**Background**
Railway operators send staff into high-voltage traction substations to read meters and look for hot clamps. Rounds are missed in snow and at night. We make inspection equipment and sell it through dealers, who also commission and repair it. We need a wheeled patrol robot that follows a mapped route by itself and points a zoom camera and a thermal camera at set targets. We expect to build 200 a year.

**Goals**
- Patrol for 5 hours on a charge, at 3.5 km/h or more on open ground.
- Climb 12° ramps on packed snow (friction 0.3) and clear 70 mm high obstacles between the wheels.
- View from at least 700 mm above ground, at any bearing without unwinding, from 25° below level to 80° above.
- Reach any new aim within 5 s and repeat it within 0.2°, for targets 30 m away.
- Carry a further 0.5 kg sensor at the camera's front.
- Stop when it touches anything, and stop short of an open cable trench.
- One fitter with hand tools changes the battery in 10 minutes.

**Constraints**
- At most 1,050 mm long, 700 mm wide and 1,100 mm high in any pose; 70 kg.
- 36 V supply; at most 1,050 W with all drives at their rating.
- Our charging post has two pads, 56 mm between centres and 130 mm above ground, and gives up to 20 A.
- Camera modules: 86 x 50 x 56 mm and 60 x 46 x 52 mm.
- IP54, -20 to +40 °C, outdoors all year.
- A person leaning on its top with 120 N must not tip it on level ground. Each lifting point takes 400 N.
- Build cost below €15,000.
- Our shop cuts, bends, welds, machines, paints and assembles. Regional suppliers offer castings, forgings, extrusions, stampings, plastic and rubber parts, gears and electronics.

**Design reasoning**

**1. What the yard asks of the machine**

I size the drives for 80 kg, because my tally (frame 55, wheels 17, head 3.5, pods 4.5) is above the 70 kg target. I check tipping at 70 kg, the worse case there.

- Ramp: 80 x 9.81 x sin 12° = 163 N.
- Hardest turn: a wheel carries 196 N and slips at 0.8 x 196 x 0.14 m = 22 N m. With the weight spread evenly, no turn asks more.
- Energy: a patrol takes about a third of 1,050 W, so 350 W x 5 h = 1,750 Wh.

**2. Four driven wheels, no steering**

Two driven wheels and castors would be cheaper. On packed snow they grip with half the weight: 0.3 x 384 = 115 N, against the 163 N needed. Four give 230 N. A steered axle would add knuckles, seals and a motor. The robot turns by speed difference instead. The 535 mm track is wider than the 430 mm wheelbase, which helps the drive forces against the sideways drag.

There is no suspension. On rough ground one wheel can lift, and two then carry half the weight each. A turn can ask up to 0.8 x 392 x 0.14 = 44 N m there, above the drive's rating and the reducer's. So the controller must take wide curves on such ground; how wide has to be worked out.

**3. Wheel drives that keep the load off the reducer**

The tyre is 280 mm. Between the wheels the lowest metal is the side plate round the axle housing, 61 mm below the axle, which leaves 79 mm. A 250 mm tyre would leave 64 mm and miss the target.

Each wheel has a bought 200 W servo motor with brake and a 40:1 planetary reducer: 0.64 x 40 x 0.9 = 23 N m rated, 45 peak. At 3,000 rpm the robot runs 1.1 m/s. The peak exceeds the reducer's 40 N m, so it is for short shocks only.

The steel axle runs in two 6205 bearings, 32 mm apart. The tyre's middle lies 1.5 mm from the outer bearing's middle, so that bearing takes nearly all the weight. A sideways slip of 157 N at 140 mm puts 690 N on each bearing, small against a static rating near 7.8 kN. At 45 N m the reducer's 14 mm shaft, the thinnest section, sees 84 MPa in plain torsion.

**4. The battery decides the tub**

A 36 V, 50 Ah lithium iron phosphate pack holds 1,800 Wh. It is 440 mm long, and only 350 mm is free between the lead outlets of front and rear motors, so it lies above them.

The tub is 580 x 280 mm, of 5052 aluminium because that bends and welds well. Its 8 mm side plates hold the threads for the axle housings; the belly pan is 3 mm. The pack slides out rearward on a tray, between acetal rails and keepers, and plugs itself in. A hook stops the tray 330 mm out.

**5. A fixed pedestal**

A lifting mast could gain only about 100 mm under the height limit, and would add a sliding seal and a moving harness. A welded 3 mm column puts the tilt axis at 847 mm. With the pods raised, the top is at about 1,000 mm.

Leaning fore and aft, 70 kg tips at 687 N x 0.215 m / 1.0 m = 148 N, if the weight lies midway between the axles. A 350 mm wheelbase would tip at 120 N.

**6. Aiming and holding without power**

Both cameras look the same way, so one hollow shaft carries two sealed pods. Pan and tilt each have the same drive: stepper, 2:1 belt and 60:1 worm. The 4° lead angle holds the aim with the power off. A plain spur drive would need a brake on each axis.

- Torque: 0.13 x 120 x 0.4 = 6 N m. The extra sensor, centred 30 mm ahead of the pod, needs 0.5 x 9.81 x 0.162 = 0.8 N m at the tilt axis. Speeding the head up (about 0.1 kg m²) to 60°/s in 0.2 s takes 0.5 N m.
- Time: pan turns 180° in 3 s; tilt travels its 120° in 4 s.
- Backlash: an eccentric bush sets a mean of 0.04 mm at 30 mm radius, 0.08°.
- Shoves: a clutch under each worm wheel slips at 18 N m and spares the teeth.
- Bearings: the 120 N lean gives 28 N m over 26 mm of spacing, about 1.2 kN on the upper pan bearing, rated near 7 kN.

A slip ring gives endless pan. A cable loop would have to unwind.

The extra sensor's foot is screwed to two M4 threads low in the camera pod's front plate. Their core holes are milled flat at 7.1 mm, because a drill's point would pierce the 8 mm plate and let water into the pod. The wiper stays 14 mm above the plate's lower edge, so the foot may be 12 mm high there. A capped socket beside the window feeds the sensor. A 12-pole pod plug might have no pole left for it, so the plugs have 17: at most twelve serve the pod, and the sensor takes four, for 12 V, minus and two data lines. Its data goes over the head's bus, as the cameras fill both Ethernet channels of the slip ring.

**7. Keeping snow out at 200 a year**

The shell is five vacuum-formed ASA panels. Injection moulding would need five large tools, which 200 sets a year and the cost aim don't carry. Only the pedestal cover and the control board's hood are injection moulded, both in plain two-part moulds.

The tub has flat gaskets; head and pods have O-rings and breathers. The bay under the deck is fed with filtered air by a fan, and its units are bought sealed.

**8. Stopping**

A bumper that absorbs full speed on snow needs 1.1² / (2 x 0.3 x 9.81) = 0.21 m. That makes the robot longer than 1,050 mm. So the lidar sets the speed: 1.1 m/s only with 2 m free, 0.1 m/s near anything and in reverse. A ribbon switch in front and a contact edge behind stop the creeping robot.

Two slanted range sensors watch the ground 500 mm ahead of the front axle, 360 mm ahead of the tyres. Down a snowy 12° ramp a stop from full speed takes 0.7 m. So the controller holds 0.5 m/s before each mapped ramp and down it, which stops in 0.5² / (2 x 0.84) = 0.15 m.

**9. Power and cables**

1,050 W at 36 V is 29 A, so the main fuse is 40 A, on 6 mm² leads. Leads cross the top plate in slit rubber seals. Head and display each have one sealed plug inside the pedestal. Two sprung copper contacts meet the post, with 18 mm of stroke.

**Making**

- Tub, brackets, column, tray: laser-cut and bent 5052. Axle seats are milled after welding, so that welding can't move them.
- Axle housings and rims: A356 sand castings, turned; 800 of each a year.
- Axles, hubs, spindle, tilt shaft, worms: turned.
- Head body and pods: sawn 6063 extrusions, with milled end plates.
- Shell: vacuum formed, routed, painted.
- Gaskets: laser-cut foam.
- Bought: motors, reducers, drivers, tyres, pack, lidar, cameras, worm wheels, slip ring.

**Assembly and service**

1. Weld, machine and coat the tub; fit wheel drivers, rails and keepers.
2. Build four equal wheel drives on the bench and push them in from outside.
3. Fit the front bumper, then the top plate and its electronics; wire and test.
4. Slide in the pack; fit stop, hatch, belly cover and deck.
5. Bolt on the column and cover; clamp in the finished head; plug in; close the door.
6. Hang the shell, rear bumper and wheels; calibrate.

To change the pack, undo six hatch screws, draw the tray to its stop, undo the stop's four screws and lift tray and pack away. Four M6 screws under the tray hold the pack, and then the new one.

**Check against the brief**

- 5 h: to be tested when new, missed later. 1,800 / 350 = 5.1 h when new; cold and age will eat that margin. To last until it is worn to 80%, the pack needs at least 1,750 / 0.8 / 36 = 61 Ah, which adds 3 kg and takes a roomier tub; what the cold and the new scanner cost has to be measured.
- Speed: met, 1.1 m/s (4 km/h).
- Snow ramp: to be tested; 230 N of grip against 163 N.
- Clearance: met, 79 mm.
- View height and angles: met, 779 mm at the lowest tilt, -30 to +90°, endless pan.
- Aim in 5 s: met, 4 s plus ramps. Repeat within 0.2°: to be tested at the worst tooth.
- Extra sensor: met; tilting asks 0.8 + 0.5 N m, and at most 2.2 for the pods' own 4.5 kg, centred less than 50 mm ahead of the axis: 3.5 N m of the 6 there are, and the camera pod's front plate has the threads and a socket, for a sensor that doesn't need Ethernet.
- Stop on touch: missed. Bumper and rear edge stop it in time only at creep, and tyres, flanks and head have no switch. Flanks, head and new guards round the tyres need contact strips, for which the slip ring needs more ways and the safety relay more inputs, as both are full. A safety-rated outdoor scanner low in the nose must force creep before a touch, at a cost in money and power; snowfall and things above or below its beam are to be tested.
- Trench: to be tested on the level, and at 0.5 m/s down a snowy 12° ramp, where stopping takes 0.15 m of the 0.36 m ahead of the tyres; missed in reverse, where no sensor looks down. The tail needs two range sensors like those in front. The control board's 18 sockets and the 18 holes for leads in its hood are all taken, so room for two more has to be worked out on both.
- Battery change: to be tested. Pushed in hard with the hatch off, the plug bottoms after 4 mm, before the tray meets its buffer at 6 mm. The buffer needs a hard 3 mm pad, which stops the tray first and still leaves room for the tub's 3 mm of scatter.
- Size: met as drawn, 920 x 632 x 1,000 mm over contacts, wheel screws and raised pods; the tyre guards and their strips must fit in the 34 mm left on each side.
- 70 kg: missed by my tally, about 80 kg. I see no cheap way to shed 10 kg; would the buyer take 83 kg with the larger pack, and on top of that the roomier tub, guards, strips and scanner, which I have yet to weigh? At 83 kg the hardest turn asks 0.8 x 204 x 0.14 = 22.8 N m of the 23 rated, so the drives must be checked again at the final weight.
- 1,050 W: missed by my sum. 800 W at the shafts, about 140 W of losses, 24 V x 4 A = 96 W for head, brakes and contactor and about 50 W on the 12 V side make 1,086 W, before the scanner and the extra sensor. The wheel drivers need a shared power limit, and the ramp leaves room for one (163 N x 1.1 m/s = 180 W); would the buyer take it as the drives' rating?
- Charging post: met in position, contacts 56 mm apart at 130 mm; 20 A through them is to be tested.
- Camera modules: met; each has its own pod, with 219 x 90 x 75 mm inside for at most 86 x 50 x 56 mm.
- IP54 and temperature: to be tested. The pack has a heating film, the windows have heaters.
- Leaning: to be tested; 148 N by calculation.
- Lifting: met; 400 N on the 12 mm handle gives at most 118 MPa, where stainless 304 yields near 205, and pulls each M6 screw with 200 x 36 / 6 = 1.2 kN, where even an A2-70 one yields at 9 kN.
- Cost: not costed; a priced parts list has to be held against the €15,000 before release. Formed panels, sand castings, four equal wheel drives and two equal worm drives serve it; the scanner, the strips and the larger pack work against it.

The model below doesn't yet have the larger pack and its tub, the guards, strips and scanner with their wiring, the range sensors at the tail, or the buffer's pad. It isn't to be released before it has them and the buyer has answered on the weight and the power limit.

design.py (build123d, millimetres) builds the pieces and their assembly, and ends with product, the parts list, where each made piece names the folder of its shop programs. Part 1 of 6:

FILE: design.py
"""Substation inspection robot: four driven wheels, lidar, and a pan-tilt head with two camera pods."""
import functools
import math

from build123d import *


once = functools.cache
UP = (Align.CENTER, Align.CENTER, Align.MIN)
DOWN = (Align.CENTER, Align.CENTER, Align.MAX)
CUT = Mode.SUBTRACT

# ---------------------------------------------------------------- threads and standard parts
PITCH = {2: 0.4, 2.5: 0.45, 3: 0.5, 4: 0.7, 5: 0.8, 6: 1, 8: 1.25, 12: 1.5, 16: 1.5, 20: 1, 22: 1.5, 35: 1.5}
CLEAR = {2: 2.4, 2.5: 2.9, 3: 3.4, 4: 4.5, 5: 5.5, 6: 6.6, 8: 9, 12: 12.3, 16: 16.3, 22: 22.3}
CAP_HEAD = {2: 3.8, 2.5: 4.5, 3: 5.5, 4: 7, 5: 8.5, 6: 10}  # ISO 4762
BUTTON_HEAD = {3: (5.7, 1.65), 4: (7.6, 2.2), 5: (9.5, 2.75), 6: (10.5, 3.3)}  # ISO 7380
CLINCH = {4: (5.4, 7.9, 2), 5: (6.4, 8.7, 2), 6: (8.7, 11, 4)}  # hole, body, height
BEARINGS = {"6205": (25, 52, 15), "6907": (35, 55, 10), "6904": (20, 37, 9), "698": (8, 19, 6)}
BONDED_SEAL = {4: 7, 5: 9, 6: 10}  # outside diameter
WASHER_T, WIDE_WASHER_T, LEAD_IN, TIGHT = 1, 1.6, 0.5, 0.02  # a press fit's hole is so much smaller
EDGE_BREAK = 0.3  # on the cut edges that a hand meets; chamfered or tumbled, and drawn square
SLIDING = 0.01  # play of the bearing ring that slides into place (H7 or h6); the other ring is pressed (k5 or K7), and all bearings are C3
WASHER_GAP = 0.8  # a rubber washer as squeezed
FOAM_T, FOAM_GAP, STOP_D = 3, 2, 7  # flat seals as cut and as squeezed; the stops in the foam
CORD, CORD_SEAT, CORD_DEPTH = 1.5, 4.2, 1.15  # the head's O-rings; their seat is so much wider than the pilot
CORD_GROOVE, CORD_INSET, CORD_BEND, CORD_PAST, CORNER_PAST = 2, 2, 8, 6, 9  # in the plates of head and pods; how far the ring and the corner's metal reach past a screw, along a wall
SHIM_T = 1  # laminated, and peeled to fit in steps of 0.025
PLATE, SHEET, PROFILE, CASTING = "aluminium 6061-T6", "aluminium 5052-H32", "aluminium 6063-T6", "aluminium A356"
STEEL, ALLOY_STEEL, STAINLESS, BRONZE, ACETAL = "steel C45", "alloy steel 42CrMo4", "stainless steel 303", "phosphor bronze", "acetal (POM)"
SCREW_COAT = "black zinc flake"  # ISO 10683, on all screws that aren't stainless

# ---------------------------------------------------------------- wheels (lengths along an axle count from the middle of the robot)
WHEELBASE, TYRE_D, TYRE_W, WHEEL_FACE = 430, 280, 94, 315
AXLE_Z, TYRE_SHOULDER, TREAD_BLOCKS, TREAD_DEPTH = TYRE_D / 2, 13, 48, 3.5
SPOKES, SPOKE_ANGLES = 6, [11, 40, 25, 0]
RING_D, RING_T, LUG_TIP_R, LUG_W, LUG_SCREW_R = 220, 6, 85, 26, 96
RIM_SEAT_D, RIM_BORE_D, RIM_FLANGE_D, RIM_FLANGE_T, RIM_IN, RIM_BACK, RIM_HUB_T = 204, 194, 216, 5, 222, 297, 16
RIM_WINDOW = [(41, 0), (52, 17), (74, 31), (88, 25), (95, 0)]  # half of a window between two spokes
TYRE_BORE_D, BEAD_SQUEEZE = 198, 1  # the tyre is stretched 3% onto the rim and pressed by the ring
WHEEL_PILOT_D, WHEEL_PCD, WHEEL_PIN_R, HUB_D = 30, 44, 35, 84

# ---------------------------------------------------------------- wheel drives
MOTOR_SQUARE, MOTOR_PCD, MOTOR_SPIGOT, MOTOR_SHAFT, MOTOR_L = 60, 70, 50, 14, 105  # 60 mm servo flange
MOTOR_FACE, REDUCER_FACE, REDUCER_RATIO = 111, 195, 40
OUTLETS = {"motor": (4.5, 10, 70, 88), "encoder": (-5.5, 8, 19, 8)}  # the leads' outlets: across, size, the end that the lead leaves and the other
MOTOR_OPENING, OUTLET_NOTCH = 64, (43, 23)  # the way through the side plate; the notch's reach from the axis, and its width
HOUSING_FLANGE_D, HOUSING_FLANGE_T, HOUSING_PCD, HOUSING_SPIGOT_D, HOUSING_BARREL_D, HOUSING_NOSE_D, HOUSING_END = 120, 9, 106, 90, 92, 60, 286
AXLE_START, AXLE_COLLAR_D, INNER_BEARING, OUTER_BEARING, HUB_START, HUB_FLANGE, HUB_END = 199, 32, 230, 262, 277, 288, 305
HUB_SEAT_D, HUB_NECK_D, KEY_W, KEY_L, KEY_AT, KEY_DEPTHS, END_THREAD, END_WASHER_T = 20, 35, 6, 20, 291, (3.5, 2.8), 16, 6  # DIN 6885 key

# ---------------------------------------------------------------- frame
TUB_X, TUB_Y, SIDE_T, PAN_T, SUMP_Z, BELLY_Z, TOP_Z, TOP_T = 290, 140, 8, 3, 104, 120, 322, 4
TUB_IN, DECK_Z = TUB_Y - SIDE_T, TOP_Z + TOP_T
SUMP_X, BELLY_X, WELD_LAND = 170, 140, 4
TAB, TAB_PLAY, WALL_TAB_Z = (20, 3), 0.25, 290  # the pan's tabs find pockets in the side plates for welding: length and depth
FACING, PILOT_DEPTH, PILOT_PLAY, HOUSING_RING_SEAT = 0.5, 4, 0.1, (95.6, 1.5)  # cut in the welded tub: the skim under each housing, and from there its pilot and O-ring seat
GUSSET = [(TUB_X + WELD_LAND, 236), (356, 278), (356, TOP_Z)]
TOP_OUTLINE = [(-402, 0), (-402, 122), (-340, 176), (324, 176), (382, 108), (382, 0)]
TOP_SCREWS_X = [-345, -240, -100, 100, 240, 345]
TUB_BREATHER_X = -200  # in the top plate, under the lidar's stand: the tub breathes the bay's filtered air
HANDLE_D, HANDLE_X, HANDLE_Z, HANDLE_OUT, HANDLE_BEND, HANDLE_THREAD = 12, 100, 250, 36, 18, 11
RAIL_L, RAIL_W, RAIL_Z, RAIL_H, LEDGE_Z, RAIL_RAMP, RAIL_SCREW_Z, RAIL_SCREWS_X = 512, 34, 175, 22, 190, (26, 8), 182, [-140, 0, 140]
TRAY_W, TRAY_T, TRAY_FRONT, TRAY_LIP_Z, TRAY_SCREWS = 224, 3, -232, 262, [(-80, 235), (80, 235)]
TRAY_GRIP_Z, TRAY_TAPER, TRAY_WINDOWS = 225, (10, 34, 4), [(-135, 130, 130), (135, 190, 130)]  # the taper's start, end and depth; each window's middle and sizes
BUFFER_T, BUFFER_H, BUFFER_Z, BUFFER_LEG, BUFFER_GAP, BUFFER_SCREWS = 3, 60, 234, 43, 6, [(-266, 218), (-266, 250)]  # the gap to the tray takes the tub's 3 mm of scatter
TRAY_TRAVEL, DOG_W, DOG_HOOK, DOG_FOOT, DOG_HOLES, DOG_PAD = 330, 44, (12, 16), (73, 5), (24, 26), (10, 6)  # the outer stop: length and height of hook and foot, height and thickness of its pad
BATTERY, BATTERY_X, BATTERY_FEET, BATTERY_HOLLOW = (440, 220, 116), 15, (380, 160), (120, 3)  # the hollow between the two runners that it stands on
BATTERY_PLUG, BATTERY_SOCKET, SOCKET_DEPTH, BATTERY_PLUG_AT = (44, 16, 21), (54, 26, 29), 21, (-42, 248)  # the plug enters 17 +-3 and needs 11
KEEPER_L, KEEPER_T, KEEPER_REACH, KEEPER_PLAY, KEEPER_SCREW_Z, KEEPER_FLARE = 440, 2, 32, 1, 296, (24, 232, 20, 16)  # the flare's width, start, angle and length
BAY_W, BAY_Z0, BAY_Z1, HATCH_T, HATCH = 228, 183, 312, 5, (256, 148, 247)  # the hatch's width, height and middle
HATCH_SCREWS = [(y, z) for y in (-122, 122) for z in (200, 298)]
BELLY_HOLE, BELLY_COVER = (210, 170), (250, 210)  # the way to the wheel drivers and the motors' plugs
BELLY_SCREWS = [Pos(x, y, 0) for x in (-115, 0, 115) for y in (-95, 0, 95) if x or y]
DRIVER, DRIVER_X, DRIVER_Z = (92, 44, 32), 66, 150
BUMPER_EDGE = [(-472, 0), (-472, 85), (-435, 138), (-392, 146)]
BUMPER_Z0, BUMPER_LIP, BUMPER_Z1 = 190, (204, 210), 224
CARRIER_T, CARRIER_W, CARRIER_Z, CARRIER_TIP, CARRIER_TOP, RIBBON_T = 4, 220, 206, -428, 252, 3  # the ribbon switch is the bumper's lip
CARRIER_SCREWS = [(y, 236) for y in (-90, -35, 35, 90)]
PIT_AT, PIT_SENSOR, PIT_SPLAY, PIT_DIP, PIT_LEAD, PIT_HOLE_D = (-362, 72), (36, 24, 20), 28, 26, 42, 10  # each beam meets its wheel's track 500 ahead of the axle
FENDER_HALF, FENDER_OUT, FENDER_H, FENDER_Z, FENDER_T, FENDER_FOOT = 88, 126, 52, 142, 3, 32  # rear carrier: the edge stands 36 ahead of the charge socket, and 15 ahead of a key in its switch
EDGE_LUG, EDGE_LUG_DROP = (14, 28, 2), 20  # the edge's rail is screwed on from outside by two lugs, after the carrier
EDGE_Z, EDGE_SCREW_Y, CHARGE_Z, CHARGE_BLOCK, CONTACT_Y, CONTACT_D, CHARGE_SCREW_Y = 156, 73, 130, (130, 24, 20), 28, 20, 55
CONTACT_STEM_D, CONTACT_STROKE, CONTACT_SPRING = 10, 18, (15, 1.2, 30, 36)  # the contacts stand 6 ahead of the edge and go 12 behind it; the spring's outside, wire, fitted and free length
GLANDS, RIBBON_LEAD = [(y, EDGE_Z) for y in (-CONTACT_Y, 0, CONTACT_Y)], (-372, 80)
BRIDGE_X, BRIDGE_L, BRIDGE_HALF, BRIDGE_TOP, BRIDGE_T, BRIDGE_WINDOW, HAT_FOOT, HAT_LEAN = -32, 146, 56, 483, 4, (96, 100), 26, 11
LIDAR_X, LIDAR_D, LIDAR_Z, LIDAR_H, LIDAR_BAND, LIDAR_PIN_R, LIDAR_LEAD = -232, 110, 468, 77, (6, 54), 44, (28, 0)
LIDAR_BASE_D, LIDAR_BASE_Z, LIDAR_BASE_H, LIDAR_BASE_SCREWS = 130, 452, 23, (64, 56)
LIDAR_GROOVE, LIDAR_COLLAR = (112.4, 17.5, 19.5), (156, 128, 5)  # the O-ring's groove: diameter, from, to; the foam collar under the deck
STAND_L, STAND_HALF, STAND_T = 100, 50, 3
POST_D, POST_THREAD, POSTS = 12, 11, [(x, side * y) for x, y in [(-60, 118), (250, 118), (267, 34)] for side in (-1, 1)]  # the last pair takes a blow on the stop button
BOARD, BOARD_X, BOARD_HOLES, BOARD_LIFT, BOARD_T = (140, 90), 138, (130, 80), 6, 1.6
HOOD, HOOD_T, HOOD_DRAFT, HOOD_FLANGE, HOOD_SCREWS, HOOD_SEALS_X = (154, 104, 48), 3, 1, (168, 132), (110, 120), [-30, 0, 30]  # the board's sealed hood
PLUG_ROWS = [["left lamp", "left status lamp", "display", "computer", "drive bus", "head bus", "rear left sonar"],
             ["right lamp", "right status lamp", "front right sonar", "front left sonar", "right pit sensor", "safety relay", "rear right sonar"]]
PLUGS = {**{name: (17 * (k - 3), 36 * side) for side, row in zip((-1, 1), PLUG_ROWS) for k, name in enumerate(row)},
         "left pit sensor": (-61, 0), "supply": (60, -18), "fan": (60, 2), "battery": (60, 18)}
CABLE_SEALS = {  # x and y, the hole, and each lead's place in it and diameter
    "drive": ((-258, 4), 28, {"left": (-4, -5.5, 7), "right": (-4, 5.5, 7), "bus": (6, -4, 3), "stop": (6, 4, 4)}),
    "battery": ((-223, BATTERY_PLUG_AT[0]), 28, {"plus": (-3, -6.5, 6), "minus": (-3, 6.5, 6), "data": (5, 3, 3), "key": (5, -3, 3)}),
    "dock": ((271, 120), 20, {"minus": (-4, 2.5, 4), "edge": (0, -4, 3), "plus": (4, 2.5, 4)}),
    "nose": ((-330, 98), 28, {**{k: (8 * math.cos(math.radians(50 * k)), 8 * math.sin(math.radians(50 * k)), 3) for k in range(7)}, "resistor": (0, 0, 5)}),
    "board": ((0, 0), 22, {k: (5.5 * math.cos(math.radians(60 * k - 150)), 5.5 * math.sin(math.radians(60 * k - 150)), 3) for k in range(6)}),
    "wiper": ((-24, 0), 10, {"servo": (0, 0, 2)})}
FAN_X, FAN, FAN_HOLES, FILTER_T, GUARD_T, SPEAKER_AT, SPEAKER_D = 325, (60, 25), 50, 10, 1, (-330, -98), 48
EAR, EAR_T = 6, 2
UNITS = {  # x, y, turn, and the case's length, width and height
    "computer": (BRIDGE_X, 0, 0, (140, 96, 56)), "inertial unit": (-148, 0, 90, (36, 36, 20)),
    "network switch": (-148, -84, 90, (68, 54, 26)), "radio": (-148, 84, 90, (68, 54, 22)),
    "converter 24": (94, -95, 0, (72, 54, 32)), "converter 12": (193, -95, 0, (72, 54, 32)),
    "safety relay": (94, 95, 0, (72, 45, 60)), "contactor": (193, 95, 0, (60, 45, 50)),
    "precharge unit": (296, 68, 90, (48, 24, 24)), "fuse block": (298, -80, 90, (70, 44, 26)),
    "socket diode": (238, -34, 90, (40, 20, 16)), "dock diode": (238, 34, 90, (40, 20, 16)),
    "fuse": (LIDAR_X, -118, 0, (48, 24, 24)), "distributor": (LIDAR_X, 118, 0, (48, 24, 24)),
    "inlet fuses": (0, -126, 0, (48, 24, 24)), "head fuses": (0, 126, 0, (48, 24, 24)),
    "main relay": (286, -146, 0, (48, 26, 30)), "chopper": (286, 146, 0, (48, 24, 28))}
RESISTOR, RESISTOR_Z = (160, 56, 20), 288  # on the tub's front wall, outside and behind the nose; the tub is its heat sink

# ---------------------------------------------------------------- shell (points are x, y, z of the right half; a lean is a facet's angle from upright)
SKIN, SEAM = 3, 1
CREASE = [(-462, 0, 384), (-462, 55, 384), (-432, 132, 390), (-335, 200, 398), (330, 200, 398), (392, 128, 398), (392, 0, 398)]
SHOULDER_LEAN, FLANK_LEAN, CREASE_BEVELS = [45, 45, 36, 30, 40, 30], [24, 22, 20, 11, 8, 0], [1.5, 1.5, 1, 0.6]
NOSE_X, TAIL_X, CREASE_Y, CREASE_Z, TAIL_END = CREASE[3][0], CREASE[4][0], CREASE[3][1], CREASE[3][2], CREASE[5][0]
BROW_EDGE, BROW_LEAN = [(-445, 0, 347), (-445, 55, 347)], 60
CHIN, JAW_LEAN, JOWL_BEVEL, CHIN_BOTTOM = [(-424, 0, 270), (-424, 55, 270), (-416, 124, 270), (-352, 180, 270)], 22, 0.6, 226
DOOR_LEAN, DOOR_FRONT, DOOR_REAR = 3, [(-198, 200, 398), (-105, 193, 265), (-150, 174, 265)], [(128, 200, 398), (60, 193, 265), (120, 174, 265)]
EYE, EYE_FLOOR, EYE_DRAFT, EYE_RIM_R = [(68, 322), (88, 322), (110, 290), (86, 270)], -411, 42, 6
CHEEK_RIB, RIB_R, RIB_H = [(141, 352), (162, 298)], 12, 1.2  # y and z of its ends
VISOR_BACK, VISOR_LEAN, VISOR_FLOOR, VISOR_SLOPE = [(-404, 0, 420), (-404, 75, 420), (-352, 174, 420)], [12, 12], [(-436, 0, 410), (-436, 55, 410)], 80
NOSE_TRIM = [(0, CHIN_BOTTOM), (112, CHIN_BOTTOM), (160, 252), (188, 292), (206, 392), (206, 423), (115, 430), (0, 435)]
SIDE_TRIM = [(NOSE_X, 298), (-322, 323), (-298, 336), (-268, 340), (-236, 333), (-208, 318), (-186, 295), (-98, 260), (58, 266), (133, 327), (314, 324),
             (TAIL_X, 300), (TAIL_X, 457), (-120, 457), (-325, 424), (NOSE_X, 424)]
TAIL_TRIM, TRIM_R = [(0, 320), (128, 320), (150, 280), (206, 280), (206, 457), (0, 457)], 6
DECK_TOP, DECK_KNEE, DECK_SLOPE = 486, -110, 7.5
DECK_EDGE = [(-412, 0, 442), (-412, 50, 442), (-392, 115, 437), (-325, 185, 430), (-120, 166, 463), (295, 166, 463), (359, 92, 463), (359, 0, 463)]
DECK_LEAN = [66, 68, 66, 62, 60, 60, 60]
SLASHES, SLASH_PITCH, SLASH_W, SLASH = 6, 15, 7, [(-67, 443), (-55, 422)]  # x and z of the first slot's ends
GROOVE_D, SHOULDER_GROOVES_X, FLANK_GROOVE_X = 2, [32, 128], -202
SHOULDER_SCREWS_X, SHOULDER_SCREW_Z, TAIL_SCREW_Y = [-305, -180, 190], 415, 88
BROW_SCREW_Z, CHIN_SCREW_Z, NOSE_SCREW_Y, CHEEK_SCREW, DECK_SCREW = 368, 268, 43, (156, 287), (-338, 50)
LAMP_AT, FRONT_SONAR = (88, 297), (88, 239)
REAR_SONAR, SERVICE_Z, SERVICE_PITCH, RESCUE_AT = (60, 342), 374, 42, (30, 428)
STOP_AT, ANTENNA_AT = (267, 0), (285, 84)
SHOULDER_T, BRACKET_W, BRACKET_FOOT, BRACKET_HOLES = 4, 34, -52, 18
BRACKET_T, NOSE_BRACKET_W, NOSE_FOOT_X = 2, 100, -376
DECK_BRACKET_X, DECK_BRACKET_W, DECK_FOOT_X = -320, 124, -307
ARM_T, ARM_H, ARM_Z, ARM_END, ARM_KNEE, ARM_SCREWS_X = 3, 32, CHEEK_SCREW[1], -178, -300, [-270, -195]
STAY_X, STAY_L, STAY_IN, STAY_END, STAY_HOLES = -20, 160, 144, 284, (153, 100)  # holds a side panel's lower half; the holes' y and spacing
TAIL_STAY_L, TAIL_STAY_IN, TAIL_STAY_END, TAIL_STAY_HOLES = 76, 354, 352, (362, 52)
DECK_SEAL = (9, 4.5)  # width and thickness of the foam under the deck's rim
OUTLET_T, OUTLET_Z, OUTLET_PRESS = 10, 424, 1  # the filter foam between deck and nose: its thickness, its lower edge, and how far the nose presses it
SKIRT_T, SKIRT_LAND, SKIRT_PRESS = 6, 10, 2.8  # the foam between top plate and shell: its thickness, its lap on the plate, and how far the shell presses it
LINER, LINER_AT, SEAM_STRIP = (116, 28), (-268, 340), (14, 2)  # the plate behind the crown of each front arch; the foam behind the shell's seams

# ---------------------------------------------------------------- pedestal
PEDESTAL = [(-112, DECK_TOP), (48, DECK_TOP), (48, 672), (89, 694), (89, 738), (-56, 718), (-72, 702)]
PEDESTAL_W, PEDESTAL_R, COVER_T, COVER_DRAFT = 110, 8, 3, 0.018
COVER_BOSS_D, NECK_HOLE, DOOR_W, DOOR_T, DOOR_TOP = 10, 67, 101, 3, 733
COVER_TIP, COVER_ROOT_R, COVER_CORE_D, INSERT_SEAT = 3, 1.5, 4.4, (5, 9)  # the cover lies tipped in its mould, and its bosses lean with the pull; inside corners; the bosses' cored and drilled holes
WINDOW_Z, WINDOW_MOUTH, WINDOW_FLOOR, WINDOW_DEPTH, DISPLAY = 589, (76, 128), (48, 108), 12, (44, 104, 3)
COVER_SCREWS_Z, DOOR_SCREW_Y, TIE_Z = [556, 620], 13, 520
COLUMN_X, COLUMN_L, COLUMN_W, COLUMN_T, PLATE_T, TIE_L, TIE_T = -58, 72, 84, 3, 8, 50, 3
CAP_Z, CAP_T, CAP_END, CLAMP_D, CLAMP_SLIT, CLAMP_SCREW, CLAMP_THREAD, CLAMP_NOTCH_Y = 700, 12, 86, 36, 4, (64, 27), 15, 19  # the slit clamp that holds the head
FOOT_X, FOOT_W, FOOT_HOLES_X, FOOT_HOLES_Y, SLEEVE_D = (-100, 42), 92, (-80, 16), 27, 12
FOOT_SLOT = (8, 6.05)  # the bridge takes the rear dowel in a reamed hole and the front one in this slot, which only clocks the column
MAST_SOCKET, MAST_PLUG = (-10, 16, 22), (19, 44, 16)  # the socket's x, stem and collar; the plug's diameter, length and thread. On the slip ring's leads, it passes the spindle's bore
DISPLAY_SOCKET, DISPLAY_PLUG = (-40, 12, 16), (10, 30, 8)  # likewise; on the display's lead, it passes cover and column
SOCKET_H, DISPLAY_HOLES = 17, (12, 16)  # the collars' height; the holes in cover and column

# ---------------------------------------------------------------- head (x forward, y left, from where the two axes cross)
PAN_X, TILT_Z, PAN_POSE, TILT_POSE, TILT_RANGE = 43, 847, -108, 62, (-30, 90)
HEAD_L, HEAD_W, HEAD_Z0, HEAD_Z1, HEAD_R, LID_T, END_T = 140, 98, -84, 82, 4, 4, 8
HEAD_WALL, HEAD_FLOOR, HEAD_ROOF, HEAD_PORT, ROOF_WINDOW, LID_HOLES = 5, 8, 6, 6, (116, 72), (56, 42.5)
FLOOR_Z = HEAD_Z0 + HEAD_FLOOR
HEAD_BOARD, HEAD_BOARD_X = (97.6, 80), -57
HEAD_PLUGS = {"slip ring": (0, -28), "pan encoder": (-30, -28), "tilt encoder": (-37, -14), "camera pod": (-18, -14), "thermal pod": (33, -14), "video": (37, 3),
              "pan motor": (-18, 31), "tilt motor": (18, 31)}
NECK_D, NECK_FLANGE_D, NECK_FLANGE_T, NECK_PCD, NECK_SPIGOT_D, NECK_L = 64, 86, 6, 75, 60, 51
PAN_BEARINGS, SPINDLE_FOOT_D, SPINDLE_PIN_R, SPINDLE_SEAL_D, SPINDLE_TOP, SPINDLE_BORE = (-40, -14), 60, 24, 40, 35, 22  # heights from the head's floor
SPINDLE_Z = CAP_Z + CAP_T - TILT_Z - FLOOR_Z
MODULE, TEETH, WORM_D, WORM_L, WORM_H, WHEEL_W, BACKLASH = 1, 60, 14, 24, 20, 10, 0.04  # the mean backlash as set, 0.08 degrees at the head
WORM_X, WORM_LEAD, WORM_NECK_D, BLOCK_REBATE = (MODULE * TEETH + WORM_D) / 2, math.pi * MODULE, 11, 3
SLIP_BAND, HUB_COLLAR = (46, 7), (52, 1.5)  # the tolerance ring's groove and the collar beside the gear rim: diameter and width
WHEEL_HUB_D, ENCODER_D, ENCODER_W, READER_R, READER_ANGLE, READER_HOLES = 48, 56, 6, 34, 225, 14
BLOCK_IN, BLOCK_OUT, BLOCK_L, BLOCK_H, BLOCK_SCREW_X, BLOCK_SCREWS_Y, BLOCK_SEAT, BLOCK_HOLES = -13, 22, 56, 33, 15.5, (-22, 4), 23, (4.8, 8)  # the screws' holes leave room to set the mesh
ECCENTRIC_D, ECCENTRIC_L, THROW, DRIVER_SLOT = 7, 12, 0.4, (2, 1.5)  # the bush that sets the mesh; width and depth of the slot that turns it
SET_RING_D, SET_RING_BORE, SET_RING_L, SET_RING_SUNK, SET_RING_THREAD = 20, 14, 3.5, 0.5, 5.5  # the M20 x 1 ring that takes the end play out of the worm's bearings
BLOCK_PIN_X, BLOCK_PINS_Y, BLOCK_PIN_L, PLATE_HOLES = 14.5, (-14, 14), 10, [(17, 8), (17, 26), (-9.5, 10.5), (-9.5, 29.5)]
STEPPER, STEPPER_L, STEPPER_HOLES, STEPPER_THREAD, STEPPER_AT, MOTOR_PLATE_T = 42, 40, 31, 4.5, (4, 57.2), 3  # NEMA 17
PULLEY_D, BELT_T, BELT_W, BELT_Y = (12.2, 24.9), 1, 6, 36  # GT2, 20 and 40 teeth
FORK_X, FORK_H, FORK_T, FORK_W = -34, 42, 1.5, 18
SHAFT_D, SHAFT_BORE, SHAFT_END, BOSS_D, BOSS_H, TILT_SEAL_D, STOP_R, STOP_ANGLE, OVERRUN = 24, 12, 73, 46, 8, 30, 36, 60, 3
SHAFT_NOSE_D, SHAFT_GROOVE, FLANGE_GRUBS = 17, (14.6, 69, 71), (0, -90)  # the O-ring's groove: diameter, from, to; the set screws' angles
TILT_KEY_H, TILT_KEY_DEPTHS, TILT_BOSS_D = 4, (2.5, 1.6), 34  # DIN 6885-3 low key, for the hollow shaft
STOP_GROOVE, LEAD_SLOT = (5, 4), (12, 30, 10)  # width and depth; middle, length and width
POD_IN, POD_W, POD_H, POD_R, POD_BACK, POD_FRONT, FRONT_T, BACK_T = 68, 100, 82, 6, -99, 132, 8, 4  # the rear corners clear the pedestal at any pan and tilt
POD_WALL, POD_SEAT, POD_PORT, FLANGE_D, FLANGE_T, FLANGE_PILOT, FLANGE_SCREWS = 3.5, 6, 7, 96, 10, 36, (56, 40)
POD_Y = POD_IN + POD_W / 2
PANE_D, PANE_T, PANE_Z, APERTURE, FILL_LAMP, MIC_AT, MIC_D = 50, 3, -2, 42, (28, 28), (-17, 14), 42
SENSOR_AT, SENSOR_FOOT = (39, 9), (24, -34)  # the extra sensor's socket and the threads for its foot, both clear of the wiper
SLED_Z, SLED_L, SLED_W, SLED_T, SLED_SCREW, CAMERA_SCREWS = -31, 112, 62, 4, (26, -14), (40, 30, -66)
POD_PLUG, HEATER, HEATER_Z, DESICCANT = (15, 3, 24), (30, 12, 2.5), 28, (30, 20, 8)  # the plug's diameter, collar and length
HEAD_BREATHER_AT, POD_BREATHER_X = (46, -38), -10  # in the undersides
ZOOM_CAMERA, THERMAL_CAMERA = (86, 50, 56), (60, 46, 52)
WIPER_BOX, WIPER_Z, WIPER_L, WIPER_SWING, WIPER_SCREWS, WIPER_SEAT, WIPER_SERVO, WIPER_CHAMFER = (70, 40, 18), 49, 78, 30, (44, 30), 12.5, (44, 16, 12), 1.5
WIPER_ARM_Z, WIPER_ARM_T, WIPER_ARM_L, WIPER_ARM_W, WIPER_PRESS = 4, 5, 19, 6, 0.1  # the glass bends the lip so far
LEAF_T, LEAF_R, LEAF_X, LEAF_HOLES_X, LEAF_FREE = 0.3, 2, (6.5, 23, 46, 58), (9.5, 15), (8, -2)  # bent so much further than it sits, the leaf presses with 0.9 N and its end lies level
BLADE_L, BLADE_W, SPINE_T = PANE_D - 2, 4, 1  # the steel spine's ends give 0.004 under that load


# ================================================================ features that many pieces share
def piece(make):
    """Builds a piece once, and labels it after its function."""
    @once
    @functools.wraps(make)
    def made():
        return labelled(make(), make.__name__[5:].replace("_", " ").capitalize())
    return made


def labelled(shape, name):
    shape.label = name
    return shape


def at(point, way=(0, 0, 1), x=None):
    return Plane(point, x_dir=x, z_dir=way).location


def polar(r, angle):
    return r * math.cos(math.radians(angle)), r * math.sin(math.radians(angle))


def ring_of(pcd, count, z=0, start=0):
    return [Pos(*polar(pcd / 2, start + 360 * k / count), z) for k in range(count)]


def grid_of(dx, dy, z=0):
    return [Pos(x * dx / 2, y * dy / 2, z) for x in (-1, 1) for y in (-1, 1)]


def within(frames, places):
    return [frame * place for frame in (frames if isinstance(frames, list) else [frames]) for place in places]


def sunk(places, depth):
    """The same places, deeper along their axes."""
    return [place * Pos(0, 0, -depth) for place in places]


def behind(places, depth):
    """The same places on the far side of a wall, facing the other way."""
    return [place * Pos(0, 0, -depth) * Rot(180, 0, 0) for place in places]


def squeezed(places, t, gap):
    """Places for flat seals that are t thick, in a gap that begins at each place."""
    return sunk(places, (t - gap) / 2)


def drill(places, d, depth):
    with Locations(*places):
        Cylinder(d / 2, depth, align=DOWN, mode=CUT)


def pierce(places, d, reach=14):
    with Locations(*places):
        Cylinder(d / 2, reach, mode=CUT)


def tap(places, d, depth):
    """A blind thread, with its core hole three pitches deeper."""
    drill(places, d, depth)
    drill(places, round(d - PITCH[d], 1), depth + 3 * PITCH[d])


def countersink(places, d):
    with Locations(*places):
        Cone(d / 2, 1.12 * d, 0.62 * d, align=DOWN, mode=CUT)


def turned(profile, mode=Mode.ADD):
    """Revolves an outline of (radius, z) about z."""
    with BuildSketch(Plane.XZ) as section:
        Polygon(*profile, align=None)
    revolve(section.sketch, axis=Axis.Z, mode=mode)


def stepped(outside, inside=None, edge=LEAD_IN):
    """The outline of a turned piece from its steps, each (diameter, from, to), with the outer corners broken."""
    points = [(d / 2, z) for d, *ends in outside for z in ends]
    points += [(d / 2, z) for d, *ends in reversed(inside or [(0, outside[0][1], outside[-1][2])]) for z in reversed(ends)]
    outline = []
    for before, p, after in zip(points[-1:] + points, points, points[1:] + points[:1]):
        a, b = Vector(before) - Vector(p), Vector(after) - Vector(p)
        broken = p[0] and b.cross(a).Z > 0 and min(a.length, b.length) > 3.2 * edge
        outline += [(round(p[0] + v.normalized().X * edge, 3), round(p[1] + v.normalized().Y * edge, 3)) for v in (a, b)] if broken and edge else [p]
    return outline


def plate(outline, thickness, corner=0, plane=Plane.XY, both=False):
    with BuildSketch(plane) as sketch:
        Polygon(*outline, align=None)
        if corner:
            fillet(sketch.vertices(), corner)
    extrude(sketch.sketch, thickness, dir=plane.z_dir, both=both)


def slab(length, width, corner, height, z=0, centre=(0, 0), mode=Mode.ADD):
    with BuildSketch(Plane.XY.offset(z)) as sketch:
        with Locations(centre):
            RectangleRounded(length, width, corner)
    extrude(sketch.sketch, height, mode=mode)


def block(size, centre, mode=Mode.ADD):
    with Locations(centre):
        Box(*size, mode=mode)


def rod(d, z0, z1, centre=(0, 0), mode=Mode.ADD):
    with Locations((*centre, z0)):
        Cylinder(d / 2, z1 - z0, align=UP, mode=mode)


def bend_radius(t):
    return 1.5 * t


def bent(line, t, width, r=None):
    """Sheet bent along a middle line of (x, z) points, extruded to both sides of y = 0."""
    points = [Vector(p) for p in line]
    ways = [(b - a).normalized() for a, b in zip(points, points[1:])]
    lefts = [Vector(-w.Y, w.X) for w in ways]
    mitres = [lefts[0], *((a + b) / (1 + a.dot(b)) for a, b in zip(lefts, lefts[1:])), lefts[-1]]
    faces = {side: [p + m * side * t / 2 for p, m in zip(points, mitres)] for side in (1, -1)}
    with BuildSketch(Plane.XZ) as section:
        Polygon(*faces[-1], *reversed(faces[1]), align=None)
        for k, (a, b) in enumerate(zip(ways, ways[1:]), 1):
            for side in (1, -1):
                inside = side * a.cross(b).Z > 0
                fillet(section.vertices().sort_by_distance(faces[side][k])[0], (r or bend_radius(t)) + (0 if inside else t))
    extrude(section.sketch, width / 2, both=True)


def hat(half, height, t, foot=HAT_FOOT, lean=HAT_LEAN):
    heel = half + (height - t) * math.tan(math.radians(lean))
    return [(-heel - foot, t / 2), (-heel, t / 2), (-half, height - t / 2), (half, height - t / 2), (heel, t / 2), (heel + foot, t / 2)]


def hat_feet(line, t, spacing):
    return grid_of(2 * round(line[-1][0] - 9), spacing, t)


def whole(half):
    """A closed outline from the half that has a positive first coordinate; the half starts and ends on the middle."""
    return [*half[1:-1], *((-a, b) for a, b in half[-2:0:-1])]


def plan(half):
    return [(x, y) for y, x in whole([(p[1], p[0]) for p in half])]


def clipped(width, height, corner):
    """The outline of a rectangle whose corners are cut off at 45 degrees."""
    x, y = width / 2, height / 2
    return whole([(0, -y), (x - corner, -y), (x, corner - y), (x, y - corner), (x - corner, y), (0, y)])


# ================================================================ standard parts
STANDARD = {}


def standard(shape, name, bought, **more):
    STANDARD[name] = {"bought": bought, **more}
    return labelled(shape, name)


def socket(z, across, depth):
    with BuildSketch(Plane.XY.offset(z)) as hexagon:
        RegularPolygon(across / 2, 6, major_radius=False)
    extrude(hexagon.sketch, -depth, mode=CUT)


def shank(d, length):
    return [(0, -length), (0.39 * d, -length), (d / 2, 0.12 * d - length)]


@once
def cap(d, length):
    with BuildPart() as screw:
        turned([*shank(d, length), (d / 2, 0), (CAP_HEAD[d] / 2, 0), (CAP_HEAD[d] / 2, 0.9 * d), (0.45 * CAP_HEAD[d], d), (0, d)])
        socket(d, 0.8 * d, 0.55 * d)
    return standard(screw.part, f"Cap screw M{d}x{length}", f"ISO4762 M{d}x{length}", finish="stainless steel")


@once
def button(d, length, black=False):
    head, high = BUTTON_HEAD[d]
    with BuildPart() as screw:
        with BuildSketch(Plane.XZ):
            with BuildLine():
                Polyline((0.4 * d, high), (0, high), *shank(d, length), (d / 2, 0), (head / 2, 0), (head / 2, 0.15 * high))
                RadiusArc((head / 2, 0.15 * high), (0.4 * d, high), -0.55 * head)
            make_face()
        revolve(axis=Axis.Z)
        socket(high, 0.6 * d, 0.6 * high)
    return standard(screw.part, f"{'Black' if black else 'Button'} screw M{d}x{length}", f"ISO7380 M{d}x{length}", finish=SCREW_COAT if black else "stainless steel")


@once
def flush(d, length, finish="stainless steel"):
    with BuildPart() as screw:
        turned([*shank(d, length), (d / 2, -0.62 * d), (1.12 * d, 0), (0, 0)])
        socket(0, 0.62 * d, 0.4 * d)
    return standard(screw.part, f"Countersunk screw M{d}x{length}", f"ISO10642 M{d}x{length}", finish=finish)


@once
def grub(d, length):
    with BuildPart() as screw:
        turned([*shank(d, length), (d / 2, 0), (0, 0)])
        socket(0, d / 2, 0.45 * d)
    return standard(screw.part, f"Set screw M{d}x{length}", f"ISO4026 M{d}x{length}", finish=SCREW_COAT)


@once
def dowel(d, length):
    with BuildPart() as pin:
        turned(stepped([(d, 0, length)], edge=0.3))
    return standard(pin.part, f"Dowel {d}x{length}", f"ISO2338 {d}x{length}", finish="stainless steel")


@once
def clinch(d):
    hole, body, high = CLINCH[d]
    with BuildPart() as nut:
        turned(stepped([(hole, -0.9, 0), (body, 0, high)], [(d, -0.9, high)], 0))
    return standard(nut.part, f"Clinch nut M{d}", f"CLINCH M{d}")


def hexagon(across, z0, z1, d):
    with BuildSketch(Plane.XY.offset(z0)) as outline:
        RegularPolygon(across / 2, 6, major_radius=False)
        Circle(d / 2, mode=CUT)
    extrude(outline.sketch, z1 - z0)


def thread(d, start, end, male=False):
    return {"male": male, "d": d, "pitch": PITCH[d], "from": [*start], "to": [*end]}


def threads(places, d, depth, male=False):
    return [thread(d, p.position, (p * Pos(0, 0, -depth)).position, male) for p in places]


@once
def panel_nut(d):
    with BuildPart() as nut:
        hexagon(1.23 * d, 0, 4, d)
    return standard(nut.part, f"Panel nut M{d}", f"panel nut M{d}x1.5", material="brass", finish="nickel", threads=threads([Pos(0, 0, 4)], d, 4))


@once
def nut_m6():
    with BuildPart() as nut:
        hexagon(10, 0, 5.2, 6)
    return standard(nut.part, "Nut M6", "ISO4032 M6")


@once
def wide_washer():
    with BuildPart() as ring:
        turned(stepped([(18, 0, WIDE_WASHER_T)], [(6.4, 0, WIDE_WASHER_T)], 0))
    return standard(ring.part, "Wide washer M6", "wide washer ISO 7093, 6.4 x 18 x 1.6", material="brass C260", finish="nickel")


@once
def standoff():
    with BuildPart() as post:
        turned(stepped([(4.2, 0, TOP_T + BOARD_LIFT)], [(3, 0, TOP_T + BOARD_LIFT)], 0))
    return standard(post.part, "Standoff", f"STANDOFF M3x{TOP_T + BOARD_LIFT}")


@once
def bearing(number, ring):
    bore, outside, width = BEARINGS[number]
    track, ball = bore + 0.32 * (outside - bore), 0.2 * (outside - bore)
    listed = number in ("6205", "698")
    with BuildPart() as race:
        turned(stepped([(track, 0, width)], [(bore, 0, width)], 0.3) if ring == "inner" else stepped([(outside, 0, width)], [(track + 0.6, 0, width)], 0.3))
        if not listed:
            with Locations((0, 0, width / 2)):
                Torus(track / 2, ball / 2 + (0 if ring == "inner" else 0.3), mode=Mode.ADD if ring == "inner" else CUT)
    return standard(race.part, f"Bearing {number} {ring} ring", f"BEARING {number}" if listed else f"ball bearing {number} 2RS {bore}x{outside}x{width}", material="bearing steel 100Cr6")


@once
def lip_seal(shaft, bore, width):
    r, lip = bore / 2, shaft / 2
    with BuildPart() as seal:
        turned([(r, 0.3), (r, width), (lip + 1, width), (lip, 1.5), (lip + 0.6, 0.5), (lip + 1.6, 0.5), (lip + 2.2, width - 1.5), (r - 1.2, width - 1.5), (r - 1.2, 0), (r - 0.3, 0)])
    return standard(seal.part, f"Lip seal {shaft}x{bore}", f"radial lip seal {shaft}x{bore}x{width}", material="rubber NBR", finish="black rubber")


@once
def circlip(bore):
    with BuildPart() as clip:
        turned(stepped([(bore + 3, 0, 2)], [(bore - 6, 0, 2)], 0))
        block((bore, 9, 6), (bore / 2, 0, 1), CUT)
        pierce([Pos(bore / 2 - 1.8, y, 1) for y in (-7, 7)], 2)
    return standard(clip.part, f"Circlip {bore}", f"internal circlip DIN 472 {bore}x2", material="spring steel", flexible=True)


@once
def o_ring(bore, cord):
    with BuildPart() as ring:
        Torus((bore + cord) / 2, cord / 2)
    return standard(ring.part, f"O ring {bore}", f"ORING {bore}x{cord}")


@once
def sealing_washer(d, outside):
    with BuildPart() as ring:
        turned(stepped([(outside, 0, WASHER_T)], [(d + 0.2, 0, WASHER_T)], 0))
    return standard(ring.part, f"Sealing washer M{d}", f"sealing washer {d} x {outside} x {WASHER_T}", material="rubber EPDM", finish="black rubber")


@once
def bonded_seal(d):
    with BuildPart() as ring:
        turned(stepped([(BONDED_SEAL[d], 0, WASHER_T)], [(d + 0.2, 0, WASHER_T)], 0))
    return standard(ring.part, f"Bonded seal M{d}", f"bonded seal M{d} x {BONDED_SEAL[d]} x {WASHER_T}", material="stainless steel 304", finish="stainless steel")


@once
def gasket_stop():
    with BuildPart() as ring:
        turned(stepped([(STOP_D, 0, FOAM_GAP)], [(4.3, 0, FOAM_GAP)], 0))
    return standard(ring.part, "Gasket stop", f"spacer 4.3 x {STOP_D} x {FOAM_GAP}", material="stainless steel 304", finish="stainless steel")


@once
def shim(shaft):
    with BuildPart() as ring:
        turned(stepped([(shaft + 5, 0, SHIM_T)], [(shaft + 0.1, 0, SHIM_T)], 0))
    return standard(ring.part, f"Shim {shaft}", f"laminated shim washer {shaft} x {shaft + 5} x {SHIM_T}, peeled to fit from {SHIM_T + 0.5} in layers of 0.025", material="stainless steel 304", finish="stainless steel")


@once
def foot_sleeve():
    length = SKIN + FOAM_GAP
    with BuildPart() as ring:
        turned(stepped([(SLEEVE_D, 0, length)], [(CLEAR[6], 0, length)], 0.3))
    return standard(ring.part, "Foot sleeve", f"spacer {CLEAR[6]} x {SLEEVE_D} x {length}", material="stainless steel 304", finish="stainless steel")


@once
def insert(d, length):
    with BuildPart() as bush:
        turned(stepped([(d + 1, -length, 0)], [(d, -length, 0)], 0))
    return standard(bush.part, f"Insert M{d}", f"INSERT M{d}x{length}")


@once
def gland():
    with BuildPart() as part:
        turned([(3.3, -8), (6, -8), (6, 5.5), (8.35, 5.5), (8.35, 16), (6, 22), (3.3, 22)])
        hexagon(15, 0, 3.5, 8)
    return standard(part.part, "Gland", "GLAND M12", finish="black plastic")


def grommet_steps(hole, wall):
    return [(hole + 1.6, -1.5, 0), (hole, 0, wall), (hole + 4, wall, wall + 1.5)]


@once
def grommet(hole, wall):
    with BuildPart() as ring:
        turned(stepped(grommet_steps(hole, wall), [(hole - 4, -1.5, wall + 1.5)], 0.4))
    return standard(ring.part, f"Grommet {hole}", f"push-in grommet {hole} x {wall}", material="rubber EPDM", finish="black rubber")


@once
def cable_seal(name, wall):
    """A slit plug that closes round its leads and takes their pull."""
    _, hole, leads = CABLE_SEALS[name]
    with BuildPart() as plug:
        turned(stepped(grommet_steps(hole, wall), edge=0.4))
        for x, y, d in leads.values():
            pierce([Pos(x, y, 0)], d, 3 * wall + 3)
    sizes = " + ".join(f"{d:g}" for *_, d in leads.values())
    return standard(plug.part, f"{name.capitalize()} cable seal", f"slit sealing grommet {hole} x {wall} for cables {sizes}", material="rubber EPDM", finish="black rubber")


def seal_at(name, z=0):
    return Pos(*CABLE_SEALS[name][0], z)


# ================================================================ wheels and their drives (z outward, from the middle of the robot)
RING_AT = WHEEL_FACE - RING_T
RIM_FACE, HOUSING_SEAT = RIM_BACK + RIM_HUB_T, TUB_Y + HOUSING_FLANGE_T
WHEEL_SCREWS = ring_of(WHEEL_PCD, SPOKES, RIM_FACE, 30)
LUG_SCREWS = ring_of(2 * LUG_SCREW_R, SPOKES, WHEEL_FACE)
HOUSING_SCREWS = ring_of(HOUSING_PCD, 6, HOUSING_SEAT)
REDUCER_SCREWS = ring_of(MOTOR_PCD, 4, REDUCER_FACE + 8, 45)
MOTOR_SCREWS = behind(ring_of(MOTOR_PCD, 4, MOTOR_FACE, 45), 8)
KEY_SLOT = (5, 50)  # half of its length lies in the axle
SEAT_D, BORE_D, BEARING_W = BEARINGS["6205"]  # pressed rings are drawn at their nominal sizes
HOUSING_BORE = BORE_D + SLIDING

RIM = stepped([(RIM_FLANGE_D, RIM_IN, RIM_IN + RIM_FLANGE_T), (RIM_SEAT_D, RIM_IN + RIM_FLANGE_T, RING_AT), (HUB_D, RING_AT, RIM_FACE)],
              [(RIM_BORE_D, RIM_IN, RIM_BACK), (WHEEL_PILOT_D + 0.05, RIM_BACK, RIM_FACE)], 1)
HOUSING = stepped([(HOUSING_SPIGOT_D - PILOT_PLAY, TUB_Y - 3.5, TUB_Y), (HOUSING_FLANGE_D, TUB_Y, HOUSING_SEAT), (HOUSING_BARREL_D, HOUSING_SEAT, REDUCER_FACE + 8),
                   (HOUSING_NOSE_D, REDUCER_FACE + 8, HOUSING_END)],
                  [(83, TUB_Y - 3.5, REDUCER_FACE), (MOTOR_SPIGOT + 0.03, REDUCER_FACE, REDUCER_FACE + 4), (46, REDUCER_FACE + 4, INNER_BEARING), (HOUSING_BORE, INNER_BEARING, HUB_START),
                   (BORE_D + 3, HUB_START, HUB_START + 2.1), (HOUSING_BORE, HUB_START + 2.1, HOUSING_END)])
AXLE = stepped([(AXLE_COLLAR_D, AXLE_START, INNER_BEARING), (SEAT_D, INNER_BEARING, HUB_START - 0.5), (HUB_SEAT_D - 0.02, HUB_START - 0.5, HUB_END - 0.5)],
               [(MOTOR_SHAFT + 0.02, AXLE_START, INNER_BEARING - 2), (0, INNER_BEARING - 2, HUB_END - 0.5)])
HUB = stepped([(AXLE_COLLAR_D, HUB_START, HUB_START + 1), (HUB_NECK_D, HUB_START + 1, HUB_FLANGE), (HUB_D, HUB_FLANGE, RIM_BACK), (WHEEL_PILOT_D, RIM_BACK, HUB_END)],
              [(HUB_SEAT_D, HUB_START, HUB_END)], 0.3)
SPACER_L = OUTER_BEARING - INNER_BEARING - BEARING_W
AXLE_SPACER = stepped([(AXLE_COLLAR_D, 0, SPACER_L)], [(SEAT_D + 0.1, 0, SPACER_L)], 0.3)
HOUSING_SPACER = stepped([(BORE_D - 0.1, 0, SPACER_L)], [(BORE_D - 6, 0, SPACER_L)], 0.3)
END_WASHER = stepped([(WHEEL_PILOT_D - 1, 0, END_WASHER_T)], [(CLEAR[8], 0, END_WASHER_T)], 0.3)


def lathe_piece(profile):
    with BuildPart() as part:
        turned(profile)
    return part.part


@piece
def make_tyre():
    r, inner, bead = TYRE_D / 2, WHEEL_FACE - TYRE_W, RING_AT + BEAD_SQUEEZE
    with BuildPart() as tyre:
        with BuildSketch(Plane.XZ) as section:
            Polygon((TYRE_BORE_D / 2, RIM_IN + RIM_FLANGE_T), (RIM_FLANGE_D / 2 + 2, RIM_IN + RIM_FLANGE_T), (RIM_FLANGE_D / 2 + 2, RIM_IN + 1), (r - 22, inner), (r, inner + 2), (r, WHEEL_FACE - 2),
                    (r - 22, WHEEL_FACE), (RING_D / 2 + 0.5, WHEEL_FACE - 2), (RING_D / 2 + 0.5, bead), (TYRE_BORE_D / 2, bead), align=None)
            fillet(section.vertices().group_by(Axis.X)[-1], TYRE_SHOULDER)
            with Locations(*[(r, inner + TYRE_W / 2 + z) for z in (-22, 0, 22)]):
                Rectangle(2 * TREAD_DEPTH, 3.5, mode=CUT)
        revolve(axis=Axis.Z)
        with Locations((0, 0, inner + 11), Pos(0, 0, WHEEL_FACE - 11) * Rot(0, 0, 180 / TREAD_BLOCKS)):
            with PolarLocations(r, TREAD_BLOCKS):
                Box(2 * TREAD_DEPTH + 6, 3.5, 20, mode=CUT)
    return tyre.part


def rim_windows(grow=0):
    with BuildSketch() as window:
        Polygon(*RIM_WINDOW, *((x, -y) for x, y in RIM_WINDOW[-2:0:-1]), align=None)
        fillet(window.vertices(), 10)
        if grow:
            offset(amount=grow)
    return [Rot(0, 0, 360 * (k + 0.5) / SPOKES) * window.sketch.face() for k in range(SPOKES)]

@piece
def make_rim():
    with BuildPart() as rim:
        turned(RIM)
        extrude([Pos(0, 0, RIM_BACK - 1) * w for w in rim_windows()], RIM_HUB_T + 2, dir=(0, 0, 1), mode=CUT)
        drill(WHEEL_SCREWS, CLEAR[6], RIM_HUB_T)
        drill([Pos(WHEEL_PIN_R, 0, RIM_FACE)], 6.2, RIM_HUB_T)
        tap(sunk(LUG_SCREWS, RING_T), 4, 7.5)
    return rim.part


@piece
def make_bead_ring():
    with BuildPart() as ring:
        with BuildSketch(Plane.XY.offset(RING_AT)) as outline:
            Circle(RING_D / 2)
            Circle(RIM_SEAT_D / 2, mode=CUT)
            with PolarLocations(0, SPOKES):
                Polygon((LUG_TIP_R - 2, 0), (RIM_SEAT_D / 2 + 1, -LUG_W / 2), (RIM_SEAT_D / 2 + 1, LUG_W / 2), align=None)
            fillet([v for v in outline.vertices() if math.hypot(v.X, v.Y) < RING_D / 2 - 1], 2.5)
        extrude(amount=RING_T)
        drill(LUG_SCREWS, CLEAR[4], RING_T)
        countersink(LUG_SCREWS, 4)
    return ring.part


@piece
def make_axle_housing():
    with BuildPart() as housing:
        turned(HOUSING)
        drill(HOUSING_SCREWS, CLEAR[6], HOUSING_FLANGE_T)
        drill(REDUCER_SCREWS, CLEAR[5], 8)
    return housing.part


def keyseat(r, z, width, length, depth, mode=CUT):
    """A round-ended key or its seat, on the +x side of a shaft of radius r."""
    with BuildSketch(Plane((r, 0, z), x_dir=(0, 0, 1), z_dir=(1, 0, 0))) as outline:
        SlotOverall(length, width)
    extrude(outline.sketch, depth, both=True, mode=mode)


@piece
def make_axle():
    with BuildPart() as axle:
        turned(AXLE)
        keyseat(HUB_SEAT_D / 2, KEY_AT, KEY_W, KEY_L, KEY_DEPTHS[0])
        keyseat(AXLE_COLLAR_D / 2, AXLE_START, *KEY_SLOT, 10)  # takes the reducer's key
        tap([Pos(0, 0, HUB_END - 0.5)], 8, END_THREAD)
    return axle.part


@piece
def make_hub():
    with BuildPart() as hub:
        turned(HUB)
        block((2 * KEY_DEPTHS[1], KEY_W, 40), (HUB_SEAT_D / 2, 0, KEY_AT), CUT)
        drill(sunk(WHEEL_SCREWS, RIM_HUB_T), 6, RIM_BACK - HUB_FLANGE)
        drill([Pos(WHEEL_PIN_R, 0, RIM_BACK)], 6 - TIGHT, RIM_BACK - HUB_FLANGE)
    return hub.part


@piece
def make_axle_spacer():
    return lathe_piece(AXLE_SPACER)


@piece
def make_housing_spacer():
    return lathe_piece(HOUSING_SPACER)


@piece
def make_end_washer():
    with BuildPart() as washer:
        turned(END_WASHER)
        countersink([Pos(0, 0, END_WASHER_T)], 8)
    return washer.part


@piece
def make_hub_key():
    with BuildPart() as key:
        keyseat(HUB_SEAT_D / 2 - 0.5, KEY_AT, KEY_W, KEY_L, KEY_W / 2, Mode.ADD)
    return key.part


@piece
def make_wheel_motor():
    back = MOTOR_FACE - MOTOR_L
    with BuildPart() as motor:
        slab(MOTOR_SQUARE, MOTOR_SQUARE, 6, MOTOR_L, back)
        drill(ring_of(MOTOR_PCD + 4, 4, MOTOR_FACE - 8, 45), 15, MOTOR_L)
        drill(ring_of(MOTOR_PCD, 4, MOTOR_FACE, 45), CLEAR[5], 8)
        for seam in (back + 14, back + 42):  # encoder cap and brake
            turned(stepped([(90, seam, seam + 1)], [(MOTOR_SQUARE - 1, seam, seam + 1)], 0), CUT)
        rod(MOTOR_SPIGOT, MOTOR_FACE, MOTOR_FACE + 3)
        for across, size, *ends in OUTLETS.values():
            slab(size + 2, size, 1, max(ends) - min(ends), min(ends), ((MOTOR_SQUARE + size) / 2 - 1, across))
        rod(MOTOR_SHAFT + 0.1, back + 6, MOTOR_FACE + 3, mode=CUT)
        rod(31, back + 48, MOTOR_FACE - 12, mode=CUT)
    return motor.part


@piece
def make_wheel_rotor():
    back = MOTOR_FACE - MOTOR_L
    with BuildPart() as rotor:
        turned(stepped([(MOTOR_SHAFT, back + 7, back + 48.1), (30, back + 48.1, MOTOR_FACE - 12.1), (MOTOR_SHAFT, MOTOR_FACE - 12.1, MOTOR_FACE + 28)]))
        keyseat(MOTOR_SHAFT / 2 - 0.5, MOTOR_FACE + 17, 4.96, 18, 2.5, Mode.ADD)
    return rotor.part


@piece
def make_reducer():
    with BuildPart() as case:
        slab(MOTOR_SQUARE, MOTOR_SQUARE, 6, 22, MOTOR_FACE)
        rod(MOTOR_SQUARE - 1, MOTOR_FACE, REDUCER_FACE)
        slab(MOTOR_SQUARE, MOTOR_SQUARE, 6, 8, REDUCER_FACE - 8)
        rod(MOTOR_SPIGOT, REDUCER_FACE, REDUCER_FACE + 3)
        for d, z0, z1 in [(MOTOR_SPIGOT + 0.04, 0, 4), (22, 4, 5.9), (28.1, 5.9, 33.1), (22, 33.1, 34), (44.1, 34, 70), (MOTOR_SHAFT + 0.1, 70, 90)]:
            rod(d, MOTOR_FACE + z0, MOTOR_FACE + z1, mode=CUT)
        drill(sunk(REDUCER_SCREWS, 8), 5, 8)
        drill(sunk(MOTOR_SCREWS, 8), 5, 12)
    return case.part


@piece
def make_reducer_sun():
    z = MOTOR_FACE
    with BuildPart() as sun:
        turned(stepped([(28, z + 6, z + 33), (10, z + 33, z + 50)], [(MOTOR_SHAFT + 0.02, z + 6, z + 29), (0, z + 29, z + 50)]))
        keyseat(MOTOR_SHAFT / 2 - 0.5, z + 14, 5, 28, 2.8)
    return sun.part


@piece
def make_reducer_carrier():
    z = MOTOR_FACE
    with BuildPart() as carrier:
        turned(stepped([(44, z + 34.1, z + 69.9), (MOTOR_SHAFT, z + 69.9, INNER_BEARING - 4)], [(11, z + 34.1, z + 51), (0, z + 51, INNER_BEARING - 4)]))
        keyseat(MOTOR_SHAFT / 2 - 0.5, AXLE_START + 13, 4.96, 20, 2.5, Mode.ADD)
    return carrier.part


# ================================================================ frame
ACROSS = Rot(0, 0, 90)
SIDES = {side: at((0, side * TUB_IN, 0), (0, side, 0), (-side, 0, 0)) for side in (-1, 1)}  # x along the plate, y up, z outward
PAN_HALF = [(BELLY_X, BELLY_Z + PAN_T / 2), (SUMP_X, SUMP_Z + PAN_T / 2), (TUB_X - PAN_T / 2, SUMP_Z + PAN_T / 2), (TUB_X - PAN_T / 2, TOP_Z)]
PAN_LINE = [*((-x, z) for x, z in reversed(PAN_HALF)), *PAN_HALF]
TABS = [(0, BELLY_Z + PAN_T / 2, 0), *((end * (TUB_X - PAN_T / 2), WALL_TAB_Z, 90) for end in (-1, 1))]  # x, z and slope
HATCH_X = TUB_X + FOAM_GAP
TRAY_LINE = [(TRAY_FRONT + TRAY_T / 2, TRAY_GRIP_Z), (TRAY_FRONT + TRAY_T / 2, LEDGE_Z + TRAY_T / 2), (HATCH_X - TRAY_T / 2, LEDGE_Z + TRAY_T / 2), (HATCH_X - TRAY_T / 2, TRAY_LIP_Z)]
BUFFER_X = TRAY_FRONT - BUFFER_GAP
BUFFER_LINE = [(BUFFER_X - x, side * (TUB_IN - BUFFER_T / 2)) for x, side in [(BUFFER_LEG, -1), (BUFFER_T / 2, -1), (BUFFER_T / 2, 1), (BUFFER_LEG, 1)]]
KEEPER_Z = LEDGE_Z + TRAY_T + BATTERY[2] + KEEPER_PLAY + KEEPER_T / 2
KEEPER_LINE = [(KEEPER_SCREW_Z - 9, -KEEPER_T / 2), (KEEPER_Z, -KEEPER_T / 2), (KEEPER_Z, -KEEPER_REACH)]
CARRIER_LINE = [(CARRIER_TIP, CARRIER_Z), (-TUB_X - CARRIER_T / 2, CARRIER_Z), (-TUB_X - CARRIER_T / 2, CARRIER_TOP)]
FENDER_LINE = hat(FENDER_HALF, FENDER_OUT, FENDER_T, FENDER_FOOT, 0)
BRIDGE_LINE = hat(BRIDGE_HALF, BRIDGE_TOP - DECK_Z, BRIDGE_T)
STAND_LINE = hat(STAND_HALF, LIDAR_BASE_Z - DECK_Z, STAND_T)
LIDAR_BASE = stepped([(LIDAR_BASE_D, 0, LIDAR_BASE_H)],
                     [(0, 0, LIDAR_Z - LIDAR_BASE_Z), (LIDAR_D + 0.4, LIDAR_Z - LIDAR_BASE_Z, LIDAR_GROOVE[1]), LIDAR_GROOVE, (LIDAR_D + 0.4, LIDAR_GROOVE[2], LIDAR_BASE_H)], 1)
POST_L = DECK_TOP - SKIN - DECK_Z
POST = stepped([(POST_D, 0, POST_L)])
CONTACT = stepped([(6, -CHARGE_BLOCK[2] - 10, -CHARGE_BLOCK[2]), (CONTACT_STEM_D - 0.1, -CHARGE_BLOCK[2], CONTACT_STROKE), (CONTACT_STEM_D + 2, CONTACT_STROKE, CONTACT_SPRING[2]),
                   (CONTACT_D, CONTACT_SPRING[2], CONTACT_SPRING[2] + 5)])


def on_end(end, points, out=0):
    """Places on the outside of the tub's front (-1) or rear (1) wall, from (y, z)."""
    return [at((end * (TUB_X + out), y, z), (end, 0, 0), (0, end, 0)) for y, z in points]
